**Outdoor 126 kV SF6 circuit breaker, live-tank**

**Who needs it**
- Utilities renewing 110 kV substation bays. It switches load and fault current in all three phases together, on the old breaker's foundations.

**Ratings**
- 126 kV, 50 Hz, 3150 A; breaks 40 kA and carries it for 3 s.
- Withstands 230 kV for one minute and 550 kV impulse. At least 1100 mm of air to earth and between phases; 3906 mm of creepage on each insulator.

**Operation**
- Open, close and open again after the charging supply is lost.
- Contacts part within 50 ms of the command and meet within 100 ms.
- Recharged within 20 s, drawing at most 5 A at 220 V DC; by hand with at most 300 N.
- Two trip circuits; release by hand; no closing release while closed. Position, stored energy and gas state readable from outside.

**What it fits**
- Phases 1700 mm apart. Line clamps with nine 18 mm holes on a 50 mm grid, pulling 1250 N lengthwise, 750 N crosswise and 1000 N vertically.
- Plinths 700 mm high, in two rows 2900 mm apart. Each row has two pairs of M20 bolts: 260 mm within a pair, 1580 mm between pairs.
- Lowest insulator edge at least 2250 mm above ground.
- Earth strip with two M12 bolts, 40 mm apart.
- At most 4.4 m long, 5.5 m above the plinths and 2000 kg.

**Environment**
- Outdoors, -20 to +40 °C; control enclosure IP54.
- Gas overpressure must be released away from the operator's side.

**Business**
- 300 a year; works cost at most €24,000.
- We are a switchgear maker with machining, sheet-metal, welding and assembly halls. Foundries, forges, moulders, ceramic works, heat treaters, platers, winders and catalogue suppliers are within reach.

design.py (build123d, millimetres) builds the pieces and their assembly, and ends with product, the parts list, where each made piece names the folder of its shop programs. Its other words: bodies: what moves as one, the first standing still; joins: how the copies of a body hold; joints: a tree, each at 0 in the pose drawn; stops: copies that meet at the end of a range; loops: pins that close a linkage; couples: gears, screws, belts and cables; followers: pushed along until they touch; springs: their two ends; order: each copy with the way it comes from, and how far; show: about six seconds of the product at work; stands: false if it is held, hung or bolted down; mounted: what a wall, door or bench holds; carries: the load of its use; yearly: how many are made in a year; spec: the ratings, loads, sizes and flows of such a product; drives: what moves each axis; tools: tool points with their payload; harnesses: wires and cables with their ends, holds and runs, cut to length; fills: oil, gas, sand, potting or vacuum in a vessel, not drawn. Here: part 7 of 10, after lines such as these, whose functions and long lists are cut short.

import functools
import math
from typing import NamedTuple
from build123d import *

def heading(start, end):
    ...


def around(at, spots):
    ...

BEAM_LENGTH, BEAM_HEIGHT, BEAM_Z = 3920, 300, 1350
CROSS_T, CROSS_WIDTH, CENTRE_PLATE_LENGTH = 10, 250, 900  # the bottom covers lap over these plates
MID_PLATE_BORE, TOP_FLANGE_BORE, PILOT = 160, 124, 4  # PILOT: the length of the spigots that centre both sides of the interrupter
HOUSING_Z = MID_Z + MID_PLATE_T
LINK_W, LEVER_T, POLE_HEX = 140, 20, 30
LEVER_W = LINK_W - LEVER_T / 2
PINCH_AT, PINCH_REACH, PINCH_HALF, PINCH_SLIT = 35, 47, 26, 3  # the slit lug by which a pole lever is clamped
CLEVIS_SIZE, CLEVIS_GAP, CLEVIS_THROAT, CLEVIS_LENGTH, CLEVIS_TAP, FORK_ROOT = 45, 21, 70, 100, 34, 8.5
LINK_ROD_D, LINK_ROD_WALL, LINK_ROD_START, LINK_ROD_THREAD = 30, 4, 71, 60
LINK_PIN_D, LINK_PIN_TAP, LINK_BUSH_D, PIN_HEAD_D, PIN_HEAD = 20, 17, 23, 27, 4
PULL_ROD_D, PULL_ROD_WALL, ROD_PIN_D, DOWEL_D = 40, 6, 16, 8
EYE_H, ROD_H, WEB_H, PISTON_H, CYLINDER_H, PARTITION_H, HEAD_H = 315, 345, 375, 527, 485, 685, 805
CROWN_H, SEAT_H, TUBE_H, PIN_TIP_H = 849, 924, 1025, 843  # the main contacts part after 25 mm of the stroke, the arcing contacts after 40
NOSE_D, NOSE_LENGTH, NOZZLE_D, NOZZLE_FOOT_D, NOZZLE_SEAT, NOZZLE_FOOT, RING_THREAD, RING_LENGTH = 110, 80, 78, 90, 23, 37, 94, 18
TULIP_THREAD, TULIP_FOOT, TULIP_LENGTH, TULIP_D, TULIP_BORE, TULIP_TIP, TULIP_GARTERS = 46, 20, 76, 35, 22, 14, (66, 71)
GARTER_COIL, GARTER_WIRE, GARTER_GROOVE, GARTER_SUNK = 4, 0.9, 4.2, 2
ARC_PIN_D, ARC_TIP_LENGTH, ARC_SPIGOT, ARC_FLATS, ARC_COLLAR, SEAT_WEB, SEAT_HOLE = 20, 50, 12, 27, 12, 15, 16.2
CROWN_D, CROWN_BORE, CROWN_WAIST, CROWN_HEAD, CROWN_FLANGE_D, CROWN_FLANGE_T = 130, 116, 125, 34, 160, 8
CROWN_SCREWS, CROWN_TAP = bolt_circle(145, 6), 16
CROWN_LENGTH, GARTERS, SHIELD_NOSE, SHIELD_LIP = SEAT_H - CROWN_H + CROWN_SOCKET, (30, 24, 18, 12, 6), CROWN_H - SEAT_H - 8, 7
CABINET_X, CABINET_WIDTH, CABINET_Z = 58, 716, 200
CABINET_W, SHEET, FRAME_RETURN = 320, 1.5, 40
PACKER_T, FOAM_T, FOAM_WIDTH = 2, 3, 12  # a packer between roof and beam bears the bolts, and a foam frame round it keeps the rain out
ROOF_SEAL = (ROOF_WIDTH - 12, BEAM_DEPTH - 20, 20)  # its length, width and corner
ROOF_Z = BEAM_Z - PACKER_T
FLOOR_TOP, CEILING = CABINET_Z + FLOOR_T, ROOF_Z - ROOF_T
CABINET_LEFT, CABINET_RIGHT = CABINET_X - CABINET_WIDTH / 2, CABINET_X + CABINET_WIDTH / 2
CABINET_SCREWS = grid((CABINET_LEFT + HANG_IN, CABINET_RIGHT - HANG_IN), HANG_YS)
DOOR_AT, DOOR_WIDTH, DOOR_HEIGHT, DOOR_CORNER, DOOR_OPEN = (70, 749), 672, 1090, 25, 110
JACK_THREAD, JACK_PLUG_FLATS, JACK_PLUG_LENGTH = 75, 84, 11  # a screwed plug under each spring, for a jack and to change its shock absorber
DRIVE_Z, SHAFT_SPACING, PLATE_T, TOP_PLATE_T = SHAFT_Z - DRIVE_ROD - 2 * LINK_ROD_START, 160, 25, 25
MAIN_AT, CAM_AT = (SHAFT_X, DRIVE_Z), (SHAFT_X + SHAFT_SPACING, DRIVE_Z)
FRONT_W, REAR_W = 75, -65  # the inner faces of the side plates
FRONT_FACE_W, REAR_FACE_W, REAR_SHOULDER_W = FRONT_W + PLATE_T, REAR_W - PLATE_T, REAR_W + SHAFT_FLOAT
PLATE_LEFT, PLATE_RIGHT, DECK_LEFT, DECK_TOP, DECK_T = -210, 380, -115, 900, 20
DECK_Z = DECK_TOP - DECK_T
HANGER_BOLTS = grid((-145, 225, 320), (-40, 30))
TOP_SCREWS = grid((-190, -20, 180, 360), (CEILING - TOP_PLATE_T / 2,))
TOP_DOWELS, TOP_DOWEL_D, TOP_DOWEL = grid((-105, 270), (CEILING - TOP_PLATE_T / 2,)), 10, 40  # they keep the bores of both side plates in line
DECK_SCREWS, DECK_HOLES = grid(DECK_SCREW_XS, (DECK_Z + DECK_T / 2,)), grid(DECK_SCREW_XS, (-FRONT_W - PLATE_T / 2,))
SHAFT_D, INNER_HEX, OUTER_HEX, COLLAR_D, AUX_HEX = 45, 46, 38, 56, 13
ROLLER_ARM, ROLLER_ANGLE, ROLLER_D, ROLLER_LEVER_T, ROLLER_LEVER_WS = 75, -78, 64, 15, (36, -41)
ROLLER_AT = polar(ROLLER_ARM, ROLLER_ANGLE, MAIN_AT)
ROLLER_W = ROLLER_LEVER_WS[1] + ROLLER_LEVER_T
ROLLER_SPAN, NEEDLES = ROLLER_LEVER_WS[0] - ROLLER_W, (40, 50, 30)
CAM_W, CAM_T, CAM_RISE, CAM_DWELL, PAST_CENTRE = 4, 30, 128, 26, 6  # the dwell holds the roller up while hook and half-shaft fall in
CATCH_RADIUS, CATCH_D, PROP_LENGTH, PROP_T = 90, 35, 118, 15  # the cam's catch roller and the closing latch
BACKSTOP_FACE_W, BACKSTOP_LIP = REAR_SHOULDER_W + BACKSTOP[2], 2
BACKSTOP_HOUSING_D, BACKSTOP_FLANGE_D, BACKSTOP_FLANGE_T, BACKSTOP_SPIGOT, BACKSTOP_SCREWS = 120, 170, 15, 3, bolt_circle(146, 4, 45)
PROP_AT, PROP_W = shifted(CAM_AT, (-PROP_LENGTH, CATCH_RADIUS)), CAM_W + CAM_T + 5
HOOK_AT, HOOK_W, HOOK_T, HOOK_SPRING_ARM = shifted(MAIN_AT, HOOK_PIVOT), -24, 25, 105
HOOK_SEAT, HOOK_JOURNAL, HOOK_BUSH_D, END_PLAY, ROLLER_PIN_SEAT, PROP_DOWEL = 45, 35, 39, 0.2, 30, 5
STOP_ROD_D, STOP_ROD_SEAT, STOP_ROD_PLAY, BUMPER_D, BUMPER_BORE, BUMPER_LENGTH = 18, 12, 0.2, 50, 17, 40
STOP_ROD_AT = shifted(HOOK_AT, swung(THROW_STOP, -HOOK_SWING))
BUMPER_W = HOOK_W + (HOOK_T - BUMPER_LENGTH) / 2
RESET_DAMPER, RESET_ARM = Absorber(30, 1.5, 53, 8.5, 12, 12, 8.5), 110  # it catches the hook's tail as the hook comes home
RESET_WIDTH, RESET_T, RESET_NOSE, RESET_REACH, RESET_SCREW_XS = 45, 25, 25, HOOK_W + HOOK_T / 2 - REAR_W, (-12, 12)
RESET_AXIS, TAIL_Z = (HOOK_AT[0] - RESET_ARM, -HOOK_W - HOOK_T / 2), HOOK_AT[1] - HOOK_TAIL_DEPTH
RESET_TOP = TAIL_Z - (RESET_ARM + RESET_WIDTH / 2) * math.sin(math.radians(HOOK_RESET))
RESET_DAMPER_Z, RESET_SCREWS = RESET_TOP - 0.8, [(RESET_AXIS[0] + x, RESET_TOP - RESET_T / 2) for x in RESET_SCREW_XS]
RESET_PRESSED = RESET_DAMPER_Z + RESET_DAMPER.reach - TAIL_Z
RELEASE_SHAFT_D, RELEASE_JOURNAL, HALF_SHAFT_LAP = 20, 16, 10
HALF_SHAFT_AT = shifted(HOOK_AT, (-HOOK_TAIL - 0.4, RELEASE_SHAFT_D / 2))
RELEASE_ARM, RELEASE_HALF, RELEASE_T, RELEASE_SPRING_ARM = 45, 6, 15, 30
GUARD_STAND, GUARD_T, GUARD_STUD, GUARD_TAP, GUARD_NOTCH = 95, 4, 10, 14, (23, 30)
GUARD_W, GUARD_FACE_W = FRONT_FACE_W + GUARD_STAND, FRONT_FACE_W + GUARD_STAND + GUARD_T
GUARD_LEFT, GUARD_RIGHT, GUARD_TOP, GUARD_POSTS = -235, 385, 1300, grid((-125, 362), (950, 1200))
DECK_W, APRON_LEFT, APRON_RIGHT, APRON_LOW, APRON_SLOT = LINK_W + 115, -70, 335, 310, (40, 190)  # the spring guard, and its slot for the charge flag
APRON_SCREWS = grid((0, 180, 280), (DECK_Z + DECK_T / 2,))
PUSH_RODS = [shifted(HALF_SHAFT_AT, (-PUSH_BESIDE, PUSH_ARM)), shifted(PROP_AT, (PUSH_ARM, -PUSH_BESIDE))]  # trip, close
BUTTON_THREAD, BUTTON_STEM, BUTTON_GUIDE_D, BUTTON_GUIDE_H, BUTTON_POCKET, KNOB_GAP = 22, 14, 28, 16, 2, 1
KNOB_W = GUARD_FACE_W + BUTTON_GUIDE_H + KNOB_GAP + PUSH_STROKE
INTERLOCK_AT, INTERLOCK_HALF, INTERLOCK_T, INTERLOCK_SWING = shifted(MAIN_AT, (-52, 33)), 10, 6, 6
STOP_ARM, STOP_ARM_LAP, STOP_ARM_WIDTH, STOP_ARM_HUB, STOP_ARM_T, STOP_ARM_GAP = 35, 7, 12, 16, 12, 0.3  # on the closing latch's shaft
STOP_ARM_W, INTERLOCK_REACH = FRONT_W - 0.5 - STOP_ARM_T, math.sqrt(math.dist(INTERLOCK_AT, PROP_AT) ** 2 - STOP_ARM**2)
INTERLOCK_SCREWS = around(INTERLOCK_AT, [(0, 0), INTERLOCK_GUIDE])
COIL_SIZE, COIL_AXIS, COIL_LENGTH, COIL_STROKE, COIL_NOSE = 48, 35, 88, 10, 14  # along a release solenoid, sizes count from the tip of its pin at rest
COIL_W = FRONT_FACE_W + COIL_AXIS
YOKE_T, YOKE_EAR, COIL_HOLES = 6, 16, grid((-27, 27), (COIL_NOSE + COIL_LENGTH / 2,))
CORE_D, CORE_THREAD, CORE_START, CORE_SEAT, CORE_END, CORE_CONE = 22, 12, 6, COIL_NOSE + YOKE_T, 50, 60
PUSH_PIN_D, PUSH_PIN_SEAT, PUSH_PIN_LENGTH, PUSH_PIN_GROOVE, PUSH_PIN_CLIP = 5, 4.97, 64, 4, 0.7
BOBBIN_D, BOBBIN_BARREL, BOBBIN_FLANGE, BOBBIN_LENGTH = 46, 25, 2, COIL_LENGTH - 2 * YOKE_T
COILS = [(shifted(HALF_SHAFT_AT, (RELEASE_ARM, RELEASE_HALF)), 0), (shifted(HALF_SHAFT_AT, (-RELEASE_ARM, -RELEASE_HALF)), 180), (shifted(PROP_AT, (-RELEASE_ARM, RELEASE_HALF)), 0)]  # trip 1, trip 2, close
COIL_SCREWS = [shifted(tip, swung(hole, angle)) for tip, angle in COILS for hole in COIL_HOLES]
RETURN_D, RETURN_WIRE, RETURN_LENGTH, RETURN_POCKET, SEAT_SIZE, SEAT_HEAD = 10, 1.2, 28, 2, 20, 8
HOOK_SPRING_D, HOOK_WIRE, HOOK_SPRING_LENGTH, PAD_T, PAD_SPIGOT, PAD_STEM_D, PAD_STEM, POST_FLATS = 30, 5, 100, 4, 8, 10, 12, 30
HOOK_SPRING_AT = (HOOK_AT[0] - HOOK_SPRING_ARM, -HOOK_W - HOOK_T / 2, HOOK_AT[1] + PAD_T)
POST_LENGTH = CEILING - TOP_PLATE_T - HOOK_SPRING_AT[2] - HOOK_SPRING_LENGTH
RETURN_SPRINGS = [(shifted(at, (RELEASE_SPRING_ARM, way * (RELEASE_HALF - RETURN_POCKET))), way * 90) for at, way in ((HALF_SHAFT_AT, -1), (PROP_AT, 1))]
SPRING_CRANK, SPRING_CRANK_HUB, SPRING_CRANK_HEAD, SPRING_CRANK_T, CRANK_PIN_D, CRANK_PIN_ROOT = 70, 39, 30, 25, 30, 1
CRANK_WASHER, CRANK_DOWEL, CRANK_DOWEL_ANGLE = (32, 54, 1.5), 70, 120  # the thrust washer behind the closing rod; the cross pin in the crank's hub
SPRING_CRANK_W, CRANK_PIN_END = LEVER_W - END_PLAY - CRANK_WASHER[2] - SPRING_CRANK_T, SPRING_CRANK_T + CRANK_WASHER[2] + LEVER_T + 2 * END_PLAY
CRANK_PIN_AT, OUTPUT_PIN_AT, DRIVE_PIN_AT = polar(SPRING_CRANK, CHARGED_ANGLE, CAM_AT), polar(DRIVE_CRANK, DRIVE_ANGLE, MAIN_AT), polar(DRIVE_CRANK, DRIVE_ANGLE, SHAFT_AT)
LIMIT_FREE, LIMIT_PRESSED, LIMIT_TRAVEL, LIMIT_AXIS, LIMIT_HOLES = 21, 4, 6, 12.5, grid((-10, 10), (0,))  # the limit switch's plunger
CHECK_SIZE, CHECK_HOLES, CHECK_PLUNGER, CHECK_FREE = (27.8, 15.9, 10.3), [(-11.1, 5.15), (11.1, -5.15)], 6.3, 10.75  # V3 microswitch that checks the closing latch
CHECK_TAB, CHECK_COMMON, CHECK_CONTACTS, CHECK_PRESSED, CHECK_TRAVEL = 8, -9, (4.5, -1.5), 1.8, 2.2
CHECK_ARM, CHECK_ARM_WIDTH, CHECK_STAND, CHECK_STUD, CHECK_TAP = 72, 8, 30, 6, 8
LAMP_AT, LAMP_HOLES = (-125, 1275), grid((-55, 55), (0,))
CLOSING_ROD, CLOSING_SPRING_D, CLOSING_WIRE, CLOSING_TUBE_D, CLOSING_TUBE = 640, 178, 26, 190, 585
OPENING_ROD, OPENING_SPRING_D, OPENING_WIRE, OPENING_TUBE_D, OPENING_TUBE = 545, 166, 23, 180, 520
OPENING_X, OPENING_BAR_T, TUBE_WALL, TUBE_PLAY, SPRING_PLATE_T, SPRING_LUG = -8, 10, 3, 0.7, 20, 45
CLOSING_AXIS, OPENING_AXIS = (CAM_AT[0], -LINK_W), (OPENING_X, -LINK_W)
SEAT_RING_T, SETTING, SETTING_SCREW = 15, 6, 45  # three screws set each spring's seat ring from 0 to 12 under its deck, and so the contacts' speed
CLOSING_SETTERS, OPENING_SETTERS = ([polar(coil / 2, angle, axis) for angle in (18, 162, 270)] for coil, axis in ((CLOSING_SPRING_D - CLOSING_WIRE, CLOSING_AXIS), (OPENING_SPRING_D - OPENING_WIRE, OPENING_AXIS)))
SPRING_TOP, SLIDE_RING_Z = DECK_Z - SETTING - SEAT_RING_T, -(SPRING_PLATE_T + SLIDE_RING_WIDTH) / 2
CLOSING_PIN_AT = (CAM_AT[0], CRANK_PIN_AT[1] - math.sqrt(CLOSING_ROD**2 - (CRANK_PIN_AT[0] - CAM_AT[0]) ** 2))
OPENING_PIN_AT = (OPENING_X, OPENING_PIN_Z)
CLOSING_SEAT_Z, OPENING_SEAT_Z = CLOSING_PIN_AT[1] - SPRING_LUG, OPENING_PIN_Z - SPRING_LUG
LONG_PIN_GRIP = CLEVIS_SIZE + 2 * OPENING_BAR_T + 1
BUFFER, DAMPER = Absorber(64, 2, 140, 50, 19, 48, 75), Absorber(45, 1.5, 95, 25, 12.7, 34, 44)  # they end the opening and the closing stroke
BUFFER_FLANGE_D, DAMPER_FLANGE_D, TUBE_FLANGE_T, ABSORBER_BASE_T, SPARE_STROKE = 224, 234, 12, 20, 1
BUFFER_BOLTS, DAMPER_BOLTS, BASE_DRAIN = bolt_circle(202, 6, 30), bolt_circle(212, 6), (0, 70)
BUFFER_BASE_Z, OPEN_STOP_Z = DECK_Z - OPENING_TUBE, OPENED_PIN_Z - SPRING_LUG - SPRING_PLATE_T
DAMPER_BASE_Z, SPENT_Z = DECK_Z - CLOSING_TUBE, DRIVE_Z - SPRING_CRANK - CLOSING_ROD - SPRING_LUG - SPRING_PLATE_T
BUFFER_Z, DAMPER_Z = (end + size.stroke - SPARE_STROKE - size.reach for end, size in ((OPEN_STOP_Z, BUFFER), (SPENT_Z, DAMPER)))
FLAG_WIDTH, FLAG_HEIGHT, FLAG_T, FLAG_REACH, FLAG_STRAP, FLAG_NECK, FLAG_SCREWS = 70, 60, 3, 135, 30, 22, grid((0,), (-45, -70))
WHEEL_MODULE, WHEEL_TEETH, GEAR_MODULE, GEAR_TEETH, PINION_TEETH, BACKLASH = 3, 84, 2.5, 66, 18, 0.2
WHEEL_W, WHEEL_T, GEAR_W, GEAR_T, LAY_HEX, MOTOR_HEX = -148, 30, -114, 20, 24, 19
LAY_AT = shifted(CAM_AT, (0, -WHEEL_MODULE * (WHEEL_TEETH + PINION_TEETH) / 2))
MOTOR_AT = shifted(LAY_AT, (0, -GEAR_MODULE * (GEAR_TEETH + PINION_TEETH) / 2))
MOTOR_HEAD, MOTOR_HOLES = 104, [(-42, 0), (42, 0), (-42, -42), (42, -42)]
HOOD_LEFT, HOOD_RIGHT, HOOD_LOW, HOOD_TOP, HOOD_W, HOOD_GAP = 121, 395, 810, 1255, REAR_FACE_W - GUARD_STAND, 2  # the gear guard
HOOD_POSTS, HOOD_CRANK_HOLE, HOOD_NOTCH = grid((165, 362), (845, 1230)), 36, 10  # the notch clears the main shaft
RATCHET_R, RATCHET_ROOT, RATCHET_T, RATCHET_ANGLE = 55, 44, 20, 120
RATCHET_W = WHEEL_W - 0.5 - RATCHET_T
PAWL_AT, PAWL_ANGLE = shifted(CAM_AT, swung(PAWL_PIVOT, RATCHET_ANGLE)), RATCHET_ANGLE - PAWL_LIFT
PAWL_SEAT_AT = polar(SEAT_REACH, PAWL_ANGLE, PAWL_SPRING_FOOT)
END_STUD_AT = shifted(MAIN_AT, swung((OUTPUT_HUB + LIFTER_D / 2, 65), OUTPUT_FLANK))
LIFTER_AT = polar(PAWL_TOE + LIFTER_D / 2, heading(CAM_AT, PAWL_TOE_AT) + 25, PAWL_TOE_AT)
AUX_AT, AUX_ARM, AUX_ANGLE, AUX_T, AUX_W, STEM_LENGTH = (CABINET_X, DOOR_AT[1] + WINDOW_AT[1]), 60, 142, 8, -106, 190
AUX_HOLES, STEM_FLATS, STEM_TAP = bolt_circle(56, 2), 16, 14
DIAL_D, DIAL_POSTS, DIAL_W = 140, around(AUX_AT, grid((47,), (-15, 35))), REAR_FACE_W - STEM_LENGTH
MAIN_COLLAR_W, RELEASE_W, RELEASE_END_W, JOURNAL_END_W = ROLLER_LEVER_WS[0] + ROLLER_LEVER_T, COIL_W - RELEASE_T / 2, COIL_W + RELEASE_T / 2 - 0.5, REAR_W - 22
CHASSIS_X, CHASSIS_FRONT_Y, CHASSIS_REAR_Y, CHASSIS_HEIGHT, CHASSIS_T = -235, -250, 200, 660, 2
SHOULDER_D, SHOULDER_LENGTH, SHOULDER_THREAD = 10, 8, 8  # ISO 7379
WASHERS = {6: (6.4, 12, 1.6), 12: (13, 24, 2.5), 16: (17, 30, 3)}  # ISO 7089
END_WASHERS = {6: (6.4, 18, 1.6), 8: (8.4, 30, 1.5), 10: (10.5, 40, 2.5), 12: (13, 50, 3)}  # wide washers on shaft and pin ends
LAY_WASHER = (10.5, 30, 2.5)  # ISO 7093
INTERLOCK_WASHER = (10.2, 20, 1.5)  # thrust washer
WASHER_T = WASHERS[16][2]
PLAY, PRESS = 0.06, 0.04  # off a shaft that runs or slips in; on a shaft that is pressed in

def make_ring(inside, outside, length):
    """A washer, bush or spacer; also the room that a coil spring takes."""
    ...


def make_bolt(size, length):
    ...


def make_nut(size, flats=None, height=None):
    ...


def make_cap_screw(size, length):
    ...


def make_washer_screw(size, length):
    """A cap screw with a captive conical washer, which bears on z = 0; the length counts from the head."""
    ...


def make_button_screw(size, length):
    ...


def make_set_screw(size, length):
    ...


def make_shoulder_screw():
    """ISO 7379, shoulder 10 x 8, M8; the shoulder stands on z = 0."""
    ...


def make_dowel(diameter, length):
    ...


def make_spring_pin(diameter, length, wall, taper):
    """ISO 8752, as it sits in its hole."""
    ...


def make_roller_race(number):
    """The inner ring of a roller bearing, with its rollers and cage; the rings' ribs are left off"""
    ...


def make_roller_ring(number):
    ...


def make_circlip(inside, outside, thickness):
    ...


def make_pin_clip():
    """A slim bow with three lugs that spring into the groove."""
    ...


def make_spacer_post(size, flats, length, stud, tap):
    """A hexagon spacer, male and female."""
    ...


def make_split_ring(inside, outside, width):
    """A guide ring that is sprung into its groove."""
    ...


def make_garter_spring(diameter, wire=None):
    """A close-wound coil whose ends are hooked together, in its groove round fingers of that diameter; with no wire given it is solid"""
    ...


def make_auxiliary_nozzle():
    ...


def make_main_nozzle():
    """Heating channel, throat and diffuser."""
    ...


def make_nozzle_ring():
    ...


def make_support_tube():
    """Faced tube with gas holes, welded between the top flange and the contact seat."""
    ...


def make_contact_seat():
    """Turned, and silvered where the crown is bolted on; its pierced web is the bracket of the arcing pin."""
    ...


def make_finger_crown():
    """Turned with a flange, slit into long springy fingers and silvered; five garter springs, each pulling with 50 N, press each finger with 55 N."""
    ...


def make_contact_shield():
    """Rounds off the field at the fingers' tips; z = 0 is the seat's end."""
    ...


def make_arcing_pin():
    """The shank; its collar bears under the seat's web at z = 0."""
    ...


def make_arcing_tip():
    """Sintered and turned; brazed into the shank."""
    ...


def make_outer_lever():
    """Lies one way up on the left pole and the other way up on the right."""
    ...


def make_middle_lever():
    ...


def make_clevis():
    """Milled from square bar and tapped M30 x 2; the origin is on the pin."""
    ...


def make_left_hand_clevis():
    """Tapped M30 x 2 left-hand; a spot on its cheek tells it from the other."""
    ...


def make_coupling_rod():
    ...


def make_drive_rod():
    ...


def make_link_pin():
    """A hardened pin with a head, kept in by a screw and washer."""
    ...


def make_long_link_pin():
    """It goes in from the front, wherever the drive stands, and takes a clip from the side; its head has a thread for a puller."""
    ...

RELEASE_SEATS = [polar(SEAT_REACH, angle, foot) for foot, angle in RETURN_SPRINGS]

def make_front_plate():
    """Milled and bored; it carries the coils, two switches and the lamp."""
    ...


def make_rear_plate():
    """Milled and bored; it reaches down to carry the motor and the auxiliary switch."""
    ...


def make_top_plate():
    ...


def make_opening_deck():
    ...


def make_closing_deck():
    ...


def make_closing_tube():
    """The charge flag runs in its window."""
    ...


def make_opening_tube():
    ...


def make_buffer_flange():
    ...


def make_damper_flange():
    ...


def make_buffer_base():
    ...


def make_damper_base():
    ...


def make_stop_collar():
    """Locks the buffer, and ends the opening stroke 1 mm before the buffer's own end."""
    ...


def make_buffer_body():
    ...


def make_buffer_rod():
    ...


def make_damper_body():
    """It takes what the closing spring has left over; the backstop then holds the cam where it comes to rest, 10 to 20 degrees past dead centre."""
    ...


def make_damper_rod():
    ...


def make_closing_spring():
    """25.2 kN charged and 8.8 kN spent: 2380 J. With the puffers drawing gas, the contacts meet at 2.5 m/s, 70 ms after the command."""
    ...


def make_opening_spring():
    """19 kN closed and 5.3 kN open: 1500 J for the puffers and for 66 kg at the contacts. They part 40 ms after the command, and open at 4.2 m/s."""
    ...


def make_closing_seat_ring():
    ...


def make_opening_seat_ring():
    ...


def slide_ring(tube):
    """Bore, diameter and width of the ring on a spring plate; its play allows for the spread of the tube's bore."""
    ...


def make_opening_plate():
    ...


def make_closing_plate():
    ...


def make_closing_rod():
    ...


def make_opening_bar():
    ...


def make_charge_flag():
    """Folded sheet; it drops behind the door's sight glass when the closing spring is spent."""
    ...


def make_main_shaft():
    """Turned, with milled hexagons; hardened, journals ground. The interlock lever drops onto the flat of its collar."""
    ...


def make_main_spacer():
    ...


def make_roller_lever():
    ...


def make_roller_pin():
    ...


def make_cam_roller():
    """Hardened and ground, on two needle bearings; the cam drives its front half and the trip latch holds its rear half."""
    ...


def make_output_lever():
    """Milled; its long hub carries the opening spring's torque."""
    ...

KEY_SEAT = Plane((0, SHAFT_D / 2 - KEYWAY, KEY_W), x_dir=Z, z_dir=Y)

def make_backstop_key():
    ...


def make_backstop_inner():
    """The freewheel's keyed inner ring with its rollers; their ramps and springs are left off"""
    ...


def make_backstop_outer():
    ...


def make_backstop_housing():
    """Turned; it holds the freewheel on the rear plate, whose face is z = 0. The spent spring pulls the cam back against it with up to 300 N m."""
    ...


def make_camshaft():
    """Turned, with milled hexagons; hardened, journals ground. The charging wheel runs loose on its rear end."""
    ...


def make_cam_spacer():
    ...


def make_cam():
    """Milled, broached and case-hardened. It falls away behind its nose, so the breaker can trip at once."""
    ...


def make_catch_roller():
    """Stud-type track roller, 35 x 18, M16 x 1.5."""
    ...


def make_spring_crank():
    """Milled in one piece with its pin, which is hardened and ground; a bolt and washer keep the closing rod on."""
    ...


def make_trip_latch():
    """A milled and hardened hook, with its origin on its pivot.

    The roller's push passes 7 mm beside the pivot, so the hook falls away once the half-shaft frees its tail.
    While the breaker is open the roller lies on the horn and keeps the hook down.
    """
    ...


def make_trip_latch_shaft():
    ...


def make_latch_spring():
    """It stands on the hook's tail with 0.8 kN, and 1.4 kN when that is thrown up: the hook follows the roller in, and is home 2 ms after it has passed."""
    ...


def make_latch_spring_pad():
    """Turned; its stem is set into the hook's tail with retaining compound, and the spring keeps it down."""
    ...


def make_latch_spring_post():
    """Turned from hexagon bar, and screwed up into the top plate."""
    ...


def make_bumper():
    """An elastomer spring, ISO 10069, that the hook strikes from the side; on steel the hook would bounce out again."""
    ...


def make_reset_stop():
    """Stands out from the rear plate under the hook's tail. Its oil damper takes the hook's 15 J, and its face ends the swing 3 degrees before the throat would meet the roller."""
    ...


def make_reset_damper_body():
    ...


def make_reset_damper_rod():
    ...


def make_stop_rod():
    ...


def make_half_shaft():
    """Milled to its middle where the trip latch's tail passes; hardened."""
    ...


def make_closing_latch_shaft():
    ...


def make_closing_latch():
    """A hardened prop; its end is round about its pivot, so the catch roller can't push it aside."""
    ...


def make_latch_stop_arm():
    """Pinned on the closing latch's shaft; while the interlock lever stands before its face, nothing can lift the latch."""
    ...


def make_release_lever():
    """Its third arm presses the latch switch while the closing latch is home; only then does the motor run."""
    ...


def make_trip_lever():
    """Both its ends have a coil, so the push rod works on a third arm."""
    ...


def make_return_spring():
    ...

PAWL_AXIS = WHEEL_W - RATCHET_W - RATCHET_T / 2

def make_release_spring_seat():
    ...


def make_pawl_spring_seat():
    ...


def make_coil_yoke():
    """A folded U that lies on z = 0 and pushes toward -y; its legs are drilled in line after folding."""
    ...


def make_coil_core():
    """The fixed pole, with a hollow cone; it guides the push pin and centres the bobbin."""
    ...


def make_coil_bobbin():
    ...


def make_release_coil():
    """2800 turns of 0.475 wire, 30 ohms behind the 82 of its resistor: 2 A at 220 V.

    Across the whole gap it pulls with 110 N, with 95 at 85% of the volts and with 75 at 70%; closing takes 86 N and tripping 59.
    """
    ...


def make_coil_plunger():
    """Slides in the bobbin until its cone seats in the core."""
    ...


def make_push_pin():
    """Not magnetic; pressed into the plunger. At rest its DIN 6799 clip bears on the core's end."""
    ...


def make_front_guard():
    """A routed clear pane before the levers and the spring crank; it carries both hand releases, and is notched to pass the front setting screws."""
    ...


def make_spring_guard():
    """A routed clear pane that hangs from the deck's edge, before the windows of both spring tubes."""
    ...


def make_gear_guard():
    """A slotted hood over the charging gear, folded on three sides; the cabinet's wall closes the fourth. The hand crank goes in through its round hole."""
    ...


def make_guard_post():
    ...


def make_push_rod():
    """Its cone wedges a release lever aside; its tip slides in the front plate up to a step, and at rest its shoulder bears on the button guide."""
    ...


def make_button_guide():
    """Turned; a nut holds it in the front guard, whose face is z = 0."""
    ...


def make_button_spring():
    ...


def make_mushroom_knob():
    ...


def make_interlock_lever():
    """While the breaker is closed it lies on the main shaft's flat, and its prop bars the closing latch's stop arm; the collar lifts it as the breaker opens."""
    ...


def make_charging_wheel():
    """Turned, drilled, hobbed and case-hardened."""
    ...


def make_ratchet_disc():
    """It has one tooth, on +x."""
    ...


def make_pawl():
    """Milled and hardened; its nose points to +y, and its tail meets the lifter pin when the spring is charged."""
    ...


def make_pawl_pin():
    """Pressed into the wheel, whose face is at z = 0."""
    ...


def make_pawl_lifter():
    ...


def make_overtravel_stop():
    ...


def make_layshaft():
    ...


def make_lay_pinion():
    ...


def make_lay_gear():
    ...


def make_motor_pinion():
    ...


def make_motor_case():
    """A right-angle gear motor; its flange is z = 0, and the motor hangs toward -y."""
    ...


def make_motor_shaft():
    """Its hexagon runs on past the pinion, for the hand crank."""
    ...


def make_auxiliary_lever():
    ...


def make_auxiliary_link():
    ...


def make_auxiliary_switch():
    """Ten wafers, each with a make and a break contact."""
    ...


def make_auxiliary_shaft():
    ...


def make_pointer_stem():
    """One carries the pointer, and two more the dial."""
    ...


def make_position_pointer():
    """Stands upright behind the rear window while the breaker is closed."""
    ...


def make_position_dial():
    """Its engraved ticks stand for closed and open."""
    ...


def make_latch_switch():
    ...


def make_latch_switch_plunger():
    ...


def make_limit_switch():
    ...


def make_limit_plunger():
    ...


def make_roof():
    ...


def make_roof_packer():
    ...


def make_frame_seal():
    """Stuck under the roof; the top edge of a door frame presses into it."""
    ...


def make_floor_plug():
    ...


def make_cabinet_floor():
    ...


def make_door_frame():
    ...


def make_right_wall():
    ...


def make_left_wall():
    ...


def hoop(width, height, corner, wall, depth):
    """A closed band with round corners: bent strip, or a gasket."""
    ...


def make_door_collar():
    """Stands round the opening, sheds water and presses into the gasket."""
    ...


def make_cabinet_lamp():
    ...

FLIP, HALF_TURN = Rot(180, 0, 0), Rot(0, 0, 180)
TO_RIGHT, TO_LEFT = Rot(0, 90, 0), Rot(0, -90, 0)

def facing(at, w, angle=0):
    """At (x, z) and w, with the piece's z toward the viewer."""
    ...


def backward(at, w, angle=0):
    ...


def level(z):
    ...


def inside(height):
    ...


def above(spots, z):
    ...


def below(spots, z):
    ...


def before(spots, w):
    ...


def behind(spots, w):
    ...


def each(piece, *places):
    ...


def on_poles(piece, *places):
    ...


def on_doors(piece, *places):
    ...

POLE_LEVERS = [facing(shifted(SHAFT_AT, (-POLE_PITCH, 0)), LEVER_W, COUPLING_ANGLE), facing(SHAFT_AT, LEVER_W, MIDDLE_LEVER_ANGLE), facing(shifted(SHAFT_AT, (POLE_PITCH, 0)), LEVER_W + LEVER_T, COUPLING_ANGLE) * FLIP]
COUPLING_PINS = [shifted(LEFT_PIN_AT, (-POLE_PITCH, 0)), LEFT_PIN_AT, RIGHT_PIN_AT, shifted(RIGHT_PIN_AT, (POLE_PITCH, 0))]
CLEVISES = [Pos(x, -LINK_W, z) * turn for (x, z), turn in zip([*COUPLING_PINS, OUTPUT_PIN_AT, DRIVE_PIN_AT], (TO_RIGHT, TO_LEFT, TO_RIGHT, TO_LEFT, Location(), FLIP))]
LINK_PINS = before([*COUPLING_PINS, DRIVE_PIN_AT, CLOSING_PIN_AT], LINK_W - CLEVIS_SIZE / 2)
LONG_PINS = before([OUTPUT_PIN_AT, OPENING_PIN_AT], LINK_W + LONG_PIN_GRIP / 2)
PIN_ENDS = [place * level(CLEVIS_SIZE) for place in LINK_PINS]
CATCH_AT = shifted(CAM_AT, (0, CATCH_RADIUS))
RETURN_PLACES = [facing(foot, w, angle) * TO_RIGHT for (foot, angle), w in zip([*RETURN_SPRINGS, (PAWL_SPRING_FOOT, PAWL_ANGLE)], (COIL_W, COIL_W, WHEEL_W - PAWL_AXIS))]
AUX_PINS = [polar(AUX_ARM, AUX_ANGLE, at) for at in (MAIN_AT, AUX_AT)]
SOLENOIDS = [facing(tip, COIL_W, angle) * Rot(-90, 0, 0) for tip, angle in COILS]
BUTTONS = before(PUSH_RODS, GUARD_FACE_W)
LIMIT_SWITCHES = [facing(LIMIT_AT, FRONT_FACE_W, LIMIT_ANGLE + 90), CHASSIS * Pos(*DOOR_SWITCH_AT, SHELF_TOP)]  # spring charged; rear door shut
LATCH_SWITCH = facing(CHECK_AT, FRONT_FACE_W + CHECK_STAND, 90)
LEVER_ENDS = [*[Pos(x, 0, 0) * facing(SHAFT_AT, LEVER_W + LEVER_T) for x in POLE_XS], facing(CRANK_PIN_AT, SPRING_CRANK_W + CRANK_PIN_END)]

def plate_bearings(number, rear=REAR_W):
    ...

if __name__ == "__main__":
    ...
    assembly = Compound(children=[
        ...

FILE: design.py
        *on_poles(make_garter_spring(TULIP_D, GARTER_WIRE), *[inside(HEAD_H + z) for z in TULIP_GARTERS]),  # Tulip garter spring
        *on_poles(make_auxiliary_nozzle(), inside(HEAD_H)),  # Auxiliary nozzle
        *on_poles(make_main_nozzle(), inside(HEAD_H + NOZZLE_SEAT)),  # Main nozzle
        *on_poles(make_nozzle_ring(), inside(HEAD_H + NOZZLE_SEAT + NOZZLE_FOOT)),  # Nozzle ring
        *on_poles(make_support_tube(), inside(TUBE_H - PILOT)),  # Support tube
        *on_poles(make_contact_seat(), inside(SEAT_H)),  # Contact seat
        *on_poles(make_finger_crown(), inside(CROWN_H)),  # Finger crown
        *on_poles(make_washer_screw(6, 25), *below(CROWN_SCREWS, HOUSING_Z + CROWN_H + CROWN_LENGTH - CROWN_FLANGE_T)),  # Crown screw
        *on_poles(make_garter_spring(CROWN_D), *[inside(CROWN_H + z) for z in GARTERS]),  # Garter spring
        *on_poles(make_contact_shield(), inside(SEAT_H)),  # Contact shield
        *on_poles(make_arcing_pin(), inside(TUBE_H - SEAT_WEB)),  # Arcing pin
        *on_poles(make_arcing_tip(), inside(PIN_TIP_H)),  # Arcing tip
        *on_poles(make_nut(16), inside(TUBE_H + WASHER_T)),  # Arcing pin nut
        *on_poles(make_ring(*WASHERS[16]), inside(TUBE_H)),  # Arcing pin washer

        *each(make_outer_lever(), *POLE_LEVERS[::2]),  # Outer lever
        POLE_LEVERS[1] * make_middle_lever(),  # Middle lever-1
        *each(backward((-PINCH_AT, LEVER_T / 2), -PINCH_HALF) * make_bolt(10, 50), *POLE_LEVERS),  # Pinch bolt
        *each(make_ring(*END_WASHERS[10]), *LEVER_ENDS),  # Lever washer
        *each(level(END_WASHERS[10][2]) * make_bolt(10, 20), *LEVER_ENDS),  # Lever bolt
        *each(make_clevis(), *CLEVISES[::2]),  # Clevis
        *each(make_left_hand_clevis(), *CLEVISES[1::2]),  # Left hand clevis
        *each(level(CLEVIS_LENGTH) * make_nut(LINK_ROD_D, 46, 15), *CLEVISES[::2]),  # Clevis nut
        *each(level(CLEVIS_LENGTH) * make_nut(LINK_ROD_D, 46, 15), *CLEVISES[1::2]),  # Left hand nut
        *each(make_coupling_rod(), *[CLEVISES[k] * level(LINK_ROD_START) for k in (0, 2)]),  # Coupling rod
        CLEVISES[4] * level(LINK_ROD_START) * make_drive_rod(),  # Drive rod-1
        *each(make_ring(LINK_PIN_D, LINK_BUSH_D, LEVER_T), *before([*COUPLING_PINS, DRIVE_PIN_AT, OUTPUT_PIN_AT, CLOSING_PIN_AT], LEVER_W)),  # Link bush
        *each(make_link_pin(), *LINK_PINS),  # Link pin
        *each(make_long_link_pin(), *LONG_PINS),  # Long link pin
        *each(level(-LONG_PIN_GRIP) * FLIP * make_pin_clip(), *LONG_PINS),  # Pin clip
        *each(make_ring(*END_WASHERS[8]), *PIN_ENDS),  # Pin washer
        *each(make_bolt(8, 16), *[place * level(END_WASHERS[8][2]) for place in PIN_ENDS]),  # Pin bolt

        facing(MAIN_AT, FRONT_W) * make_front_plate(),  # Front plate-1
        facing(MAIN_AT, REAR_FACE_W) * make_rear_plate(),  # Rear plate-1
        level(CEILING - TOP_PLATE_T) * make_top_plate(),  # Top plate-1
        level(DECK_Z) * make_opening_deck(),  # Opening deck-1
        level(DECK_Z) * make_closing_deck(),  # Closing deck-1
        *each(make_bolt(12, SETTING_SCREW), *above(OPENING_SETTERS + CLOSING_SETTERS, DECK_Z - SETTING + SETTING_SCREW)),  # Setting screw
        *each(make_nut(12), *above(OPENING_SETTERS + CLOSING_SETTERS, DECK_TOP)),  # Setting nut
        *each(make_cap_screw(10, 45), *before(TOP_SCREWS, FRONT_FACE_W)),  # Front plate screw
        *each(make_cap_screw(10, 45), *behind(TOP_SCREWS + DECK_SCREWS + RESET_SCREWS, REAR_FACE_W)),  # Rear plate screw
        *each(make_dowel(TOP_DOWEL_D, TOP_DOWEL), *behind(TOP_DOWELS, FRONT_FACE_W), *before(TOP_DOWELS, REAR_FACE_W)),  # Plate dowel
        *each(make_cap_screw(10, 40), *below(DECK_HOLES, DECK_Z)),  # Deck screw
        *each(make_bolt(16, 40), *above(HANGER_BOLTS, BEAM_Z + CROSS_T + WASHER_T)),  # Hanger bolt
        *each(make_roller_race("NJ209"), *plate_bearings("NJ209", REAR_SHOULDER_W)),  # Drive bearing inner
        *each(make_roller_ring("NJ209"), *plate_bearings("NJ209")),  # Drive bearing outer
        *each(make_roller_race("NJ206"), *plate_bearings("NJ206", REAR_SHOULDER_W)),  # Layshaft bearing inner
        *each(make_roller_ring("NJ206"), *plate_bearings("NJ206")),  # Layshaft bearing outer
        Pos(*CLOSING_AXIS, DECK_Z) * make_closing_tube(),  # Closing tube-1
        Pos(*CLOSING_AXIS, CLOSING_SEAT_Z) * make_closing_spring(),  # Closing spring-1
        Pos(*CLOSING_AXIS, CLOSING_SEAT_Z) * make_closing_plate(),  # Closing plate-1

        Pos(*CLOSING_AXIS, CLOSING_SEAT_Z + SLIDE_RING_Z) * make_split_ring(*slide_ring(CLOSING_TUBE_D)),  # Closing slide ring-1
        Pos(*CLOSING_AXIS, SPRING_TOP) * make_closing_seat_ring(),  # Closing seat ring-1
        facing(CRANK_PIN_AT, LEVER_W, heading(CRANK_PIN_AT, CLOSING_PIN_AT)) * make_closing_rod(),  # Closing rod-1
        facing(CRANK_PIN_AT, LEVER_W) * make_ring(CRANK_PIN_D, CRANK_PIN_D + 4, LEVER_T),  # Crank pin bush-1
        Pos(*CLOSING_AXIS, CLOSING_SEAT_Z - SPRING_PLATE_T) * make_charge_flag(),  # Charge flag-1
        *each(make_button_screw(6, 10), *below(around(CLOSING_AXIS, FLAG_SCREWS), CLOSING_SEAT_Z - SPRING_PLATE_T - FLAG_T)),  # Flag screw
        Pos(*OPENING_AXIS, DECK_Z) * make_opening_tube(),  # Opening tube-1
        Pos(*OPENING_AXIS, OPENING_SEAT_Z) * make_opening_spring(),  # Opening spring-1
        Pos(*OPENING_AXIS, OPENING_SEAT_Z) * make_opening_plate(),  # Opening plate-1
        Pos(*OPENING_AXIS, OPENING_SEAT_Z + SLIDE_RING_Z) * make_split_ring(*slide_ring(OPENING_TUBE_D)),  # Opening slide ring-1
        Pos(*OPENING_AXIS, SPRING_TOP) * make_opening_seat_ring(),  # Opening seat ring-1
        *each(make_opening_bar(), *[facing(OUTPUT_PIN_AT, w, heading(OUTPUT_PIN_AT, OPENING_PIN_AT)) for w in (LINK_W - LONG_PIN_GRIP / 2, LINK_W + LONG_PIN_GRIP / 2 - OPENING_BAR_T)]),  # Opening bar
        Pos(*OPENING_AXIS, BUFFER_BASE_Z) * make_buffer_flange(),  # Buffer flange-1
        Pos(*OPENING_AXIS, BUFFER_BASE_Z - ABSORBER_BASE_T) * make_buffer_base(),  # Buffer base-1
        *each(make_cap_screw(10, 30), *below(around(OPENING_AXIS, BUFFER_BOLTS), BUFFER_BASE_Z - ABSORBER_BASE_T), *below(around(CLOSING_AXIS, DAMPER_BOLTS), DAMPER_BASE_Z - ABSORBER_BASE_T)),  # Buffer screw
        Pos(*OPENING_AXIS, BUFFER_BASE_Z) * make_stop_collar(),  # Stop collar-1
        Pos(*OPENING_AXIS, BUFFER_Z) * make_buffer_body(),  # Buffer body-1
        Pos(*OPENING_AXIS, BUFFER_Z) * make_buffer_rod(),  # Buffer rod-1
        Pos(*CLOSING_AXIS, DAMPER_BASE_Z) * make_damper_flange(),  # Damper flange-1
        Pos(*CLOSING_AXIS, DAMPER_BASE_Z - ABSORBER_BASE_T) * make_damper_base(),  # Damper base-1
        Pos(*CLOSING_AXIS, DAMPER_BASE_Z - ABSORBER_BASE_T) * FLIP * make_nut(DAMPER.thread, 55, 10),  # Damper nut-1
        Pos(*CLOSING_AXIS, DAMPER_Z) * make_damper_body(),  # Damper body-1
        Pos(*CLOSING_AXIS, DAMPER_Z) * make_damper_rod(),  # Damper rod-1

        facing(MAIN_AT, 0) * make_main_shaft(),  # Main shaft-1
        facing(MAIN_AT, REAR_SHOULDER_W) * make_main_spacer(),  # Main spacer-1
        *each(make_roller_lever(), *[facing(MAIN_AT, w) for w in ROLLER_LEVER_WS]),  # Roller lever
        facing(ROLLER_AT, ROLLER_W) * make_roller_pin(),  # Roller pin-1
        facing(ROLLER_AT, ROLLER_W + 0.2) * make_cam_roller(),  # Cam roller-1
        *each(make_ring(*NEEDLES), facing(ROLLER_AT, ROLLER_W + 0.9), backward(ROLLER_AT, ROLLER_W + ROLLER_SPAN - 0.9)),  # Roller needle bearing
        facing(MAIN_AT, LEVER_W) * make_output_lever(),  # Output lever-1
        facing(END_STUD_AT, FRONT_FACE_W) * make_overtravel_stop(),  # Overtravel stop-1
        *each(make_ring(*END_WASHERS[12]), facing(MAIN_AT, LEVER_W + LEVER_T), backward(CAM_AT, RATCHET_W)),  # Shaft washer
        *each(make_bolt(12, 25), facing(MAIN_AT, LEVER_W + LEVER_T + END_WASHERS[12][2]), backward(CAM_AT, RATCHET_W - END_WASHERS[12][2])),  # Shaft bolt
        facing(CAM_AT, 0) * make_camshaft(),  # Camshaft-1
        facing(CAM_AT, BACKSTOP_FACE_W) * make_cam_spacer(),  # Cam spacer-1
        facing(CAM_AT, 0) * KEY_SEAT.location * make_backstop_key(),  # Backstop key-1
        facing(CAM_AT, REAR_SHOULDER_W) * make_backstop_inner(),  # Backstop inner-1
        facing(CAM_AT, REAR_SHOULDER_W) * make_backstop_outer(),  # Backstop outer-1
        facing(CAM_AT, REAR_W) * make_backstop_housing(),  # Backstop housing-1
        *each(make_cap_screw(10, 40), *behind(around(CAM_AT, BACKSTOP_SCREWS), REAR_FACE_W)),  # Backstop screw
        facing(CAM_AT, CAM_W) * make_cam(),  # Cam-1
        facing(CATCH_AT, CAM_W + CAM_T) * make_ring(*WASHERS[16]),  # Catch washer-1
        facing(CATCH_AT, CAM_W + CAM_T + WASHER_T) * make_catch_roller(),  # Catch roller-1
        facing(CAM_AT, SPRING_CRANK_W) * make_spring_crank(),  # Spring crank-1
        facing(CRANK_PIN_AT, SPRING_CRANK_W + SPRING_CRANK_T) * make_ring(*CRANK_WASHER),  # Crank washer-1
        facing(CAM_AT, SPRING_CRANK_W + SPRING_CRANK_T / 2, CRANK_DOWEL_ANGLE) * facing((0, 0), CRANK_DOWEL / 2) * make_spring_pin(DOWEL_D, CRANK_DOWEL, 1.5, 1.8),  # Crank dowel-1

        facing(HOOK_AT, HOOK_W) * make_trip_latch(),  # Trip latch-1
        facing(HOOK_AT, 0) * make_trip_latch_shaft(),  # Trip latch shaft-1
        *each(make_ring(HOOK_JOURNAL, HOOK_BUSH_D, 20), facing(HOOK_AT, FRONT_W), backward(HOOK_AT, REAR_W)),  # Latch bush
        Pos(*HOOK_SPRING_AT) * make_latch_spring(),  # Latch spring-1
        Pos(*HOOK_SPRING_AT) * level(-PAD_T) * make_latch_spring_pad(),  # Latch spring pad-1
        Pos(*HOOK_SPRING_AT) * level(HOOK_SPRING_LENGTH + POST_LENGTH) * FLIP * make_latch_spring_post(),  # Latch spring post-1
        facing(STOP_ROD_AT, REAR_W - STOP_ROD_SEAT + END_PLAY / 2) * make_stop_rod(),  # Stop rod-1
        facing(STOP_ROD_AT, BUMPER_W) * make_bumper(),  # Throw bumper-1
        Pos(*RESET_AXIS, RESET_TOP - RESET_T) * make_reset_stop(),  # Reset stop-1
        Pos(*RESET_AXIS, RESET_DAMPER_Z) * make_reset_damper_body(),  # Reset damper body-1
        Pos(*RESET_AXIS, RESET_DAMPER_Z - RESET_PRESSED) * make_reset_damper_rod(),  # Reset damper rod-1
        Pos(*RESET_AXIS, RESET_TOP - RESET_T) * FLIP * make_nut(RESET_DAMPER.thread, 41, 6),  # Reset damper nut-1
        facing(HALF_SHAFT_AT, 0) * make_half_shaft(),  # Half shaft-1
        facing(PROP_AT, 0) * make_closing_latch_shaft(),  # Closing latch shaft-1
        facing(PROP_AT, PROP_W) * make_closing_latch(),  # Closing latch-1
        facing(PROP_AT, STOP_ARM_W) * make_latch_stop_arm(),  # Latch stop arm-1
        *each(level(14) * make_spring_pin(PROP_DOWEL, 28, 1, 1), Pos(PROP_AT[0], -PROP_W - PROP_T / 2, PROP_AT[1]), facing(PROP_AT, STOP_ARM_W + STOP_ARM_T / 2) * TO_RIGHT),  # Closing latch dowel
        *each(make_ring(RELEASE_JOURNAL, RELEASE_JOURNAL + 2, 20), *before([HALF_SHAFT_AT, PROP_AT], FRONT_W), *behind([HALF_SHAFT_AT, PROP_AT], REAR_W)),  # Release bush
        facing(HALF_SHAFT_AT, RELEASE_W) * make_trip_lever(),  # Trip lever-1
        facing(PROP_AT, RELEASE_W) * make_release_lever(),  # Release lever-1
        *each(make_ring(*END_WASHERS[6]), *before([HALF_SHAFT_AT, PROP_AT], RELEASE_W + RELEASE_T), backward(MAIN_AT, AUX_W)),  # Small end washer
        *each(make_cap_screw(6, 16), *before([HALF_SHAFT_AT, PROP_AT], RELEASE_W + RELEASE_T + END_WASHERS[6][2]), backward(MAIN_AT, AUX_W - END_WASHERS[6][2])),  # Small end screw
        *each(make_return_spring(), *RETURN_PLACES),  # Return spring
        *each(make_release_spring_seat(), *[facing(at, FRONT_FACE_W, angle) for at, (_, angle) in zip(RELEASE_SEATS, RETURN_SPRINGS)]),  # Release spring seat
        *each(make_cap_screw(8, 60), *before(RELEASE_SEATS, COIL_W + SEAT_HEAD)),  # Spring seat screw
        *each(make_coil_yoke(), *[facing(tip, FRONT_FACE_W, angle) for tip, angle in COILS]),  # Coil yoke
        *each(level(CORE_SEAT) * make_coil_bobbin(), *SOLENOIDS),  # Coil bobbin
        *each(level(CORE_SEAT + BOBBIN_FLANGE) * make_release_coil(), *SOLENOIDS),  # Release coil
        *each(make_coil_core(), *SOLENOIDS),  # Coil core
        *each(level(COIL_NOSE) * FLIP * make_nut(CORE_THREAD, height=6), *SOLENOIDS),  # Core nut
        *each(make_coil_plunger(), *SOLENOIDS),  # Coil plunger
        *each(make_push_pin(), *SOLENOIDS),  # Push pin
        *each(level(CORE_START) * FLIP * make_circlip(PUSH_PIN_GROOVE, 9, PUSH_PIN_CLIP), *SOLENOIDS),  # Push pin clip
        *each(make_cap_screw(5, 16), *before(COIL_SCREWS, FRONT_FACE_W + YOKE_T)),  # Coil screw
        facing(INTERLOCK_AT, FRONT_W - SHOULDER_LENGTH + END_PLAY) * make_interlock_lever(),  # Interlock lever-1
        *each(make_ring(*INTERLOCK_WASHER), *behind(INTERLOCK_SCREWS, FRONT_W)),  # Interlock washer
        *each(make_shoulder_screw(), *behind(INTERLOCK_SCREWS, FRONT_W)),  # Interlock screw
        facing(MAIN_AT, GUARD_W) * make_front_guard(),  # Front guard-1
        facing(MAIN_AT, DECK_W) * make_spring_guard(),  # Spring guard-1
        facing(MAIN_AT, HOOD_W - SHEET) * make_gear_guard(),  # Gear guard-1
        *each(make_guard_post(), *before(GUARD_POSTS, FRONT_FACE_W), *behind(HOOD_POSTS, REAR_FACE_W)),  # Guard post
        *each(make_button_screw(6, 12), *before(GUARD_POSTS, GUARD_FACE_W), *behind(HOOD_POSTS, HOOD_W - SHEET), *before(APRON_SCREWS, DECK_W + GUARD_T)),  # Guard screw
        *each(make_push_rod(), *before(PUSH_RODS, 0)),  # Push rod
        *each(make_button_guide(), *BUTTONS),  # Button guide
        *each(level(-GUARD_T) * FLIP * make_nut(BUTTON_THREAD, 27, 5), *BUTTONS),  # Button nut
        *each(level(-BUTTON_POCKET) * make_button_spring(), *BUTTONS),  # Button spring
        facing(PUSH_RODS[0], KNOB_W) * make_mushroom_knob(),  # Trip knob-1
        facing(PUSH_RODS[1], KNOB_W) * make_mushroom_knob(),  # Close knob-1

        facing(CAM_AT, WHEEL_W) * make_charging_wheel(),  # Charging wheel-1
        facing(CAM_AT, WHEEL_W) * make_ring(SHAFT_D, SHAFT_D + 5, 50),  # Wheel bush-1
        facing(CAM_AT, RATCHET_W, RATCHET_ANGLE) * make_ratchet_disc(),  # Ratchet disc-1
        facing(PAWL_AT, RATCHET_W, PAWL_ANGLE) * make_pawl(),  # Pawl-1
        backward(PAWL_AT, WHEEL_W) * make_pawl_pin(),  # Pawl pin-1
        facing(PAWL_SEAT_AT, WHEEL_W, PAWL_ANGLE) * FLIP * make_pawl_spring_seat(),  # Pawl spring seat-1
        backward(PAWL_SEAT_AT, WHEEL_W - PAWL_AXIS - SEAT_HEAD) * make_cap_screw(8, 45),  # Pawl seat screw-1
        backward(LIFTER_AT, REAR_FACE_W) * make_pawl_lifter(),  # Pawl lifter-1
        facing(LAY_AT, 0) * make_layshaft(),  # Layshaft-1
        facing(LAY_AT, WHEEL_W) * make_lay_pinion(),  # Lay pinion-1
        facing(LAY_AT, GEAR_W) * make_lay_gear(),  # Lay gear-1
        backward(LAY_AT, WHEEL_W) * make_ring(*LAY_WASHER),  # Layshaft washer-1
        backward(LAY_AT, WHEEL_W - LAY_WASHER[2]) * make_bolt(10, 20),  # Layshaft bolt-1
        facing(MOTOR_AT, REAR_W) * make_motor_case(),  # Motor case-1
        facing(MOTOR_AT, REAR_W, 180 / PINION_TEETH) * make_motor_shaft(),  # Motor shaft-1
        facing(MOTOR_AT, GEAR_W, 180 / PINION_TEETH) * make_motor_pinion(),  # Motor pinion-1
        facing(MOTOR_AT, GEAR_W - 7, 180 / PINION_TEETH) * facing((0, 0), (MOTOR_HEX - PLAY) / 2 + 8) * make_set_screw(6, 8),  # Pinion set screw-1
        *each(make_cap_screw(8, 40), *behind(around(MOTOR_AT, MOTOR_HOLES), REAR_FACE_W)),  # Motor screw

        *each(make_auxiliary_lever(), *before([MAIN_AT, AUX_AT], AUX_W)),  # Auxiliary lever
        facing(AUX_PINS[0], AUX_W - 7, heading(*AUX_PINS)) * make_auxiliary_link(),  # Auxiliary link-1
        *each(make_shoulder_screw(), *behind(AUX_PINS, AUX_W)),  # Link screw
        facing(AUX_AT, REAR_W) * make_auxiliary_switch(),  # Auxiliary switch-1
        facing(AUX_AT, REAR_W) * make_auxiliary_shaft(),  # Auxiliary switch shaft-1
        *each(make_cap_screw(6, 35), *behind(around(AUX_AT, AUX_HOLES), REAR_FACE_W)),  # Auxiliary switch screw
        *each(make_pointer_stem(), backward(AUX_AT, AUX_W), *behind(DIAL_POSTS, REAR_FACE_W)),  # Pointer stem
        *each(make_cap_screw(8, 35), *before(DIAL_POSTS, REAR_W)),  # Stem screw
        backward(AUX_AT, DIAL_W) * make_position_dial(),  # Position dial-1
        backward(AUX_AT, AUX_W - STEM_LENGTH) * make_position_pointer(),  # Position pointer-1
        *each(make_button_screw(6, 12), backward(AUX_AT, AUX_W - STEM_LENGTH - SHEET), *behind(DIAL_POSTS, DIAL_W - SHEET)),  # Pointer screw
        *each(make_limit_switch(), *LIMIT_SWITCHES),  # Limit switch
        *each(Pos(0, -LIMIT_PRESSED) * make_limit_plunger(), *LIMIT_SWITCHES),  # Limit switch plunger
        *each(make_cap_screw(4, 40), *[switch * hole for switch in LIMIT_SWITCHES for hole in above(LIMIT_HOLES, 30)]),  # Limit switch screw
        *each(make_nut(4), *[LIMIT_SWITCHES[1] * hole for hole in below(LIMIT_HOLES, -CHASSIS_T)]),  # Door switch nut
        LATCH_SWITCH * make_latch_switch(),  # Latch switch-1
        LATCH_SWITCH * Pos(0, -CHECK_PRESSED) * make_latch_switch_plunger(),  # Latch switch plunger-1
        *each(make_spacer_post(3, 5.5, CHECK_STAND, CHECK_STUD, CHECK_TAP), *[LATCH_SWITCH * hole for hole in above(CHECK_HOLES, -CHECK_STAND)]),  # Latch switch post
        *each(make_cap_screw(3, 16), *[LATCH_SWITCH * hole for hole in above(CHECK_HOLES, CHECK_SIZE[2])]),  # Latch switch screw
        facing(LAMP_AT, FRONT_FACE_W) * make_cabinet_lamp(),  # Cabinet lamp-1
        *each(make_button_screw(5, 12), *before(around(LAMP_AT, LAMP_HOLES), FRONT_FACE_W + 3)),  # Lamp screw

        Pos(CABINET_X, 0, ROOF_Z) * make_roof(),  # Roof-1
        Pos(CABINET_X, 0, ROOF_Z) * make_roof_packer(),  # Roof packer-1
        Pos(CABINET_X, 0, ROOF_Z) * hoop(*ROOF_SEAL, FOAM_WIDTH, FOAM_T),  # Roof seal-1
        *on_doors(make_frame_seal(), Pos(CABINET_X, -CABINET_W, CEILING)),  # Frame seal
        Pos(CABINET_X, 0, CABINET_Z) * make_cabinet_floor(),  # Cabinet floor-1
        *each(make_floor_plug(), *below([CLOSING_AXIS, OPENING_AXIS], CABINET_Z)),  # Floor plug
        *each(make_nut(JACK_THREAD, JACK_PLUG_FLATS, 6), *above([CLOSING_AXIS, OPENING_AXIS], FLOOR_TOP)),  # Floor plug nut
        *on_doors(make_door_frame(), Pos(CABINET_X, -CABINET_W, FLOOR_TOP)),  # Door frame
        Pos(CABINET_RIGHT, 0, FLOOR_TOP) * make_right_wall(),  # Right wall-1
        Pos(CABINET_LEFT, 0, FLOOR_TOP) * HALF_TURN * make_left_wall(),  # Left wall-1
        *each(make_bolt(8, 16), *below(CABINET_SCREWS, CEILING - SHEET)),  # Cabinet bolt
        *on_doors(make_door_collar(), facing(DOOR_AT, CABINET_W)),  # Door collar
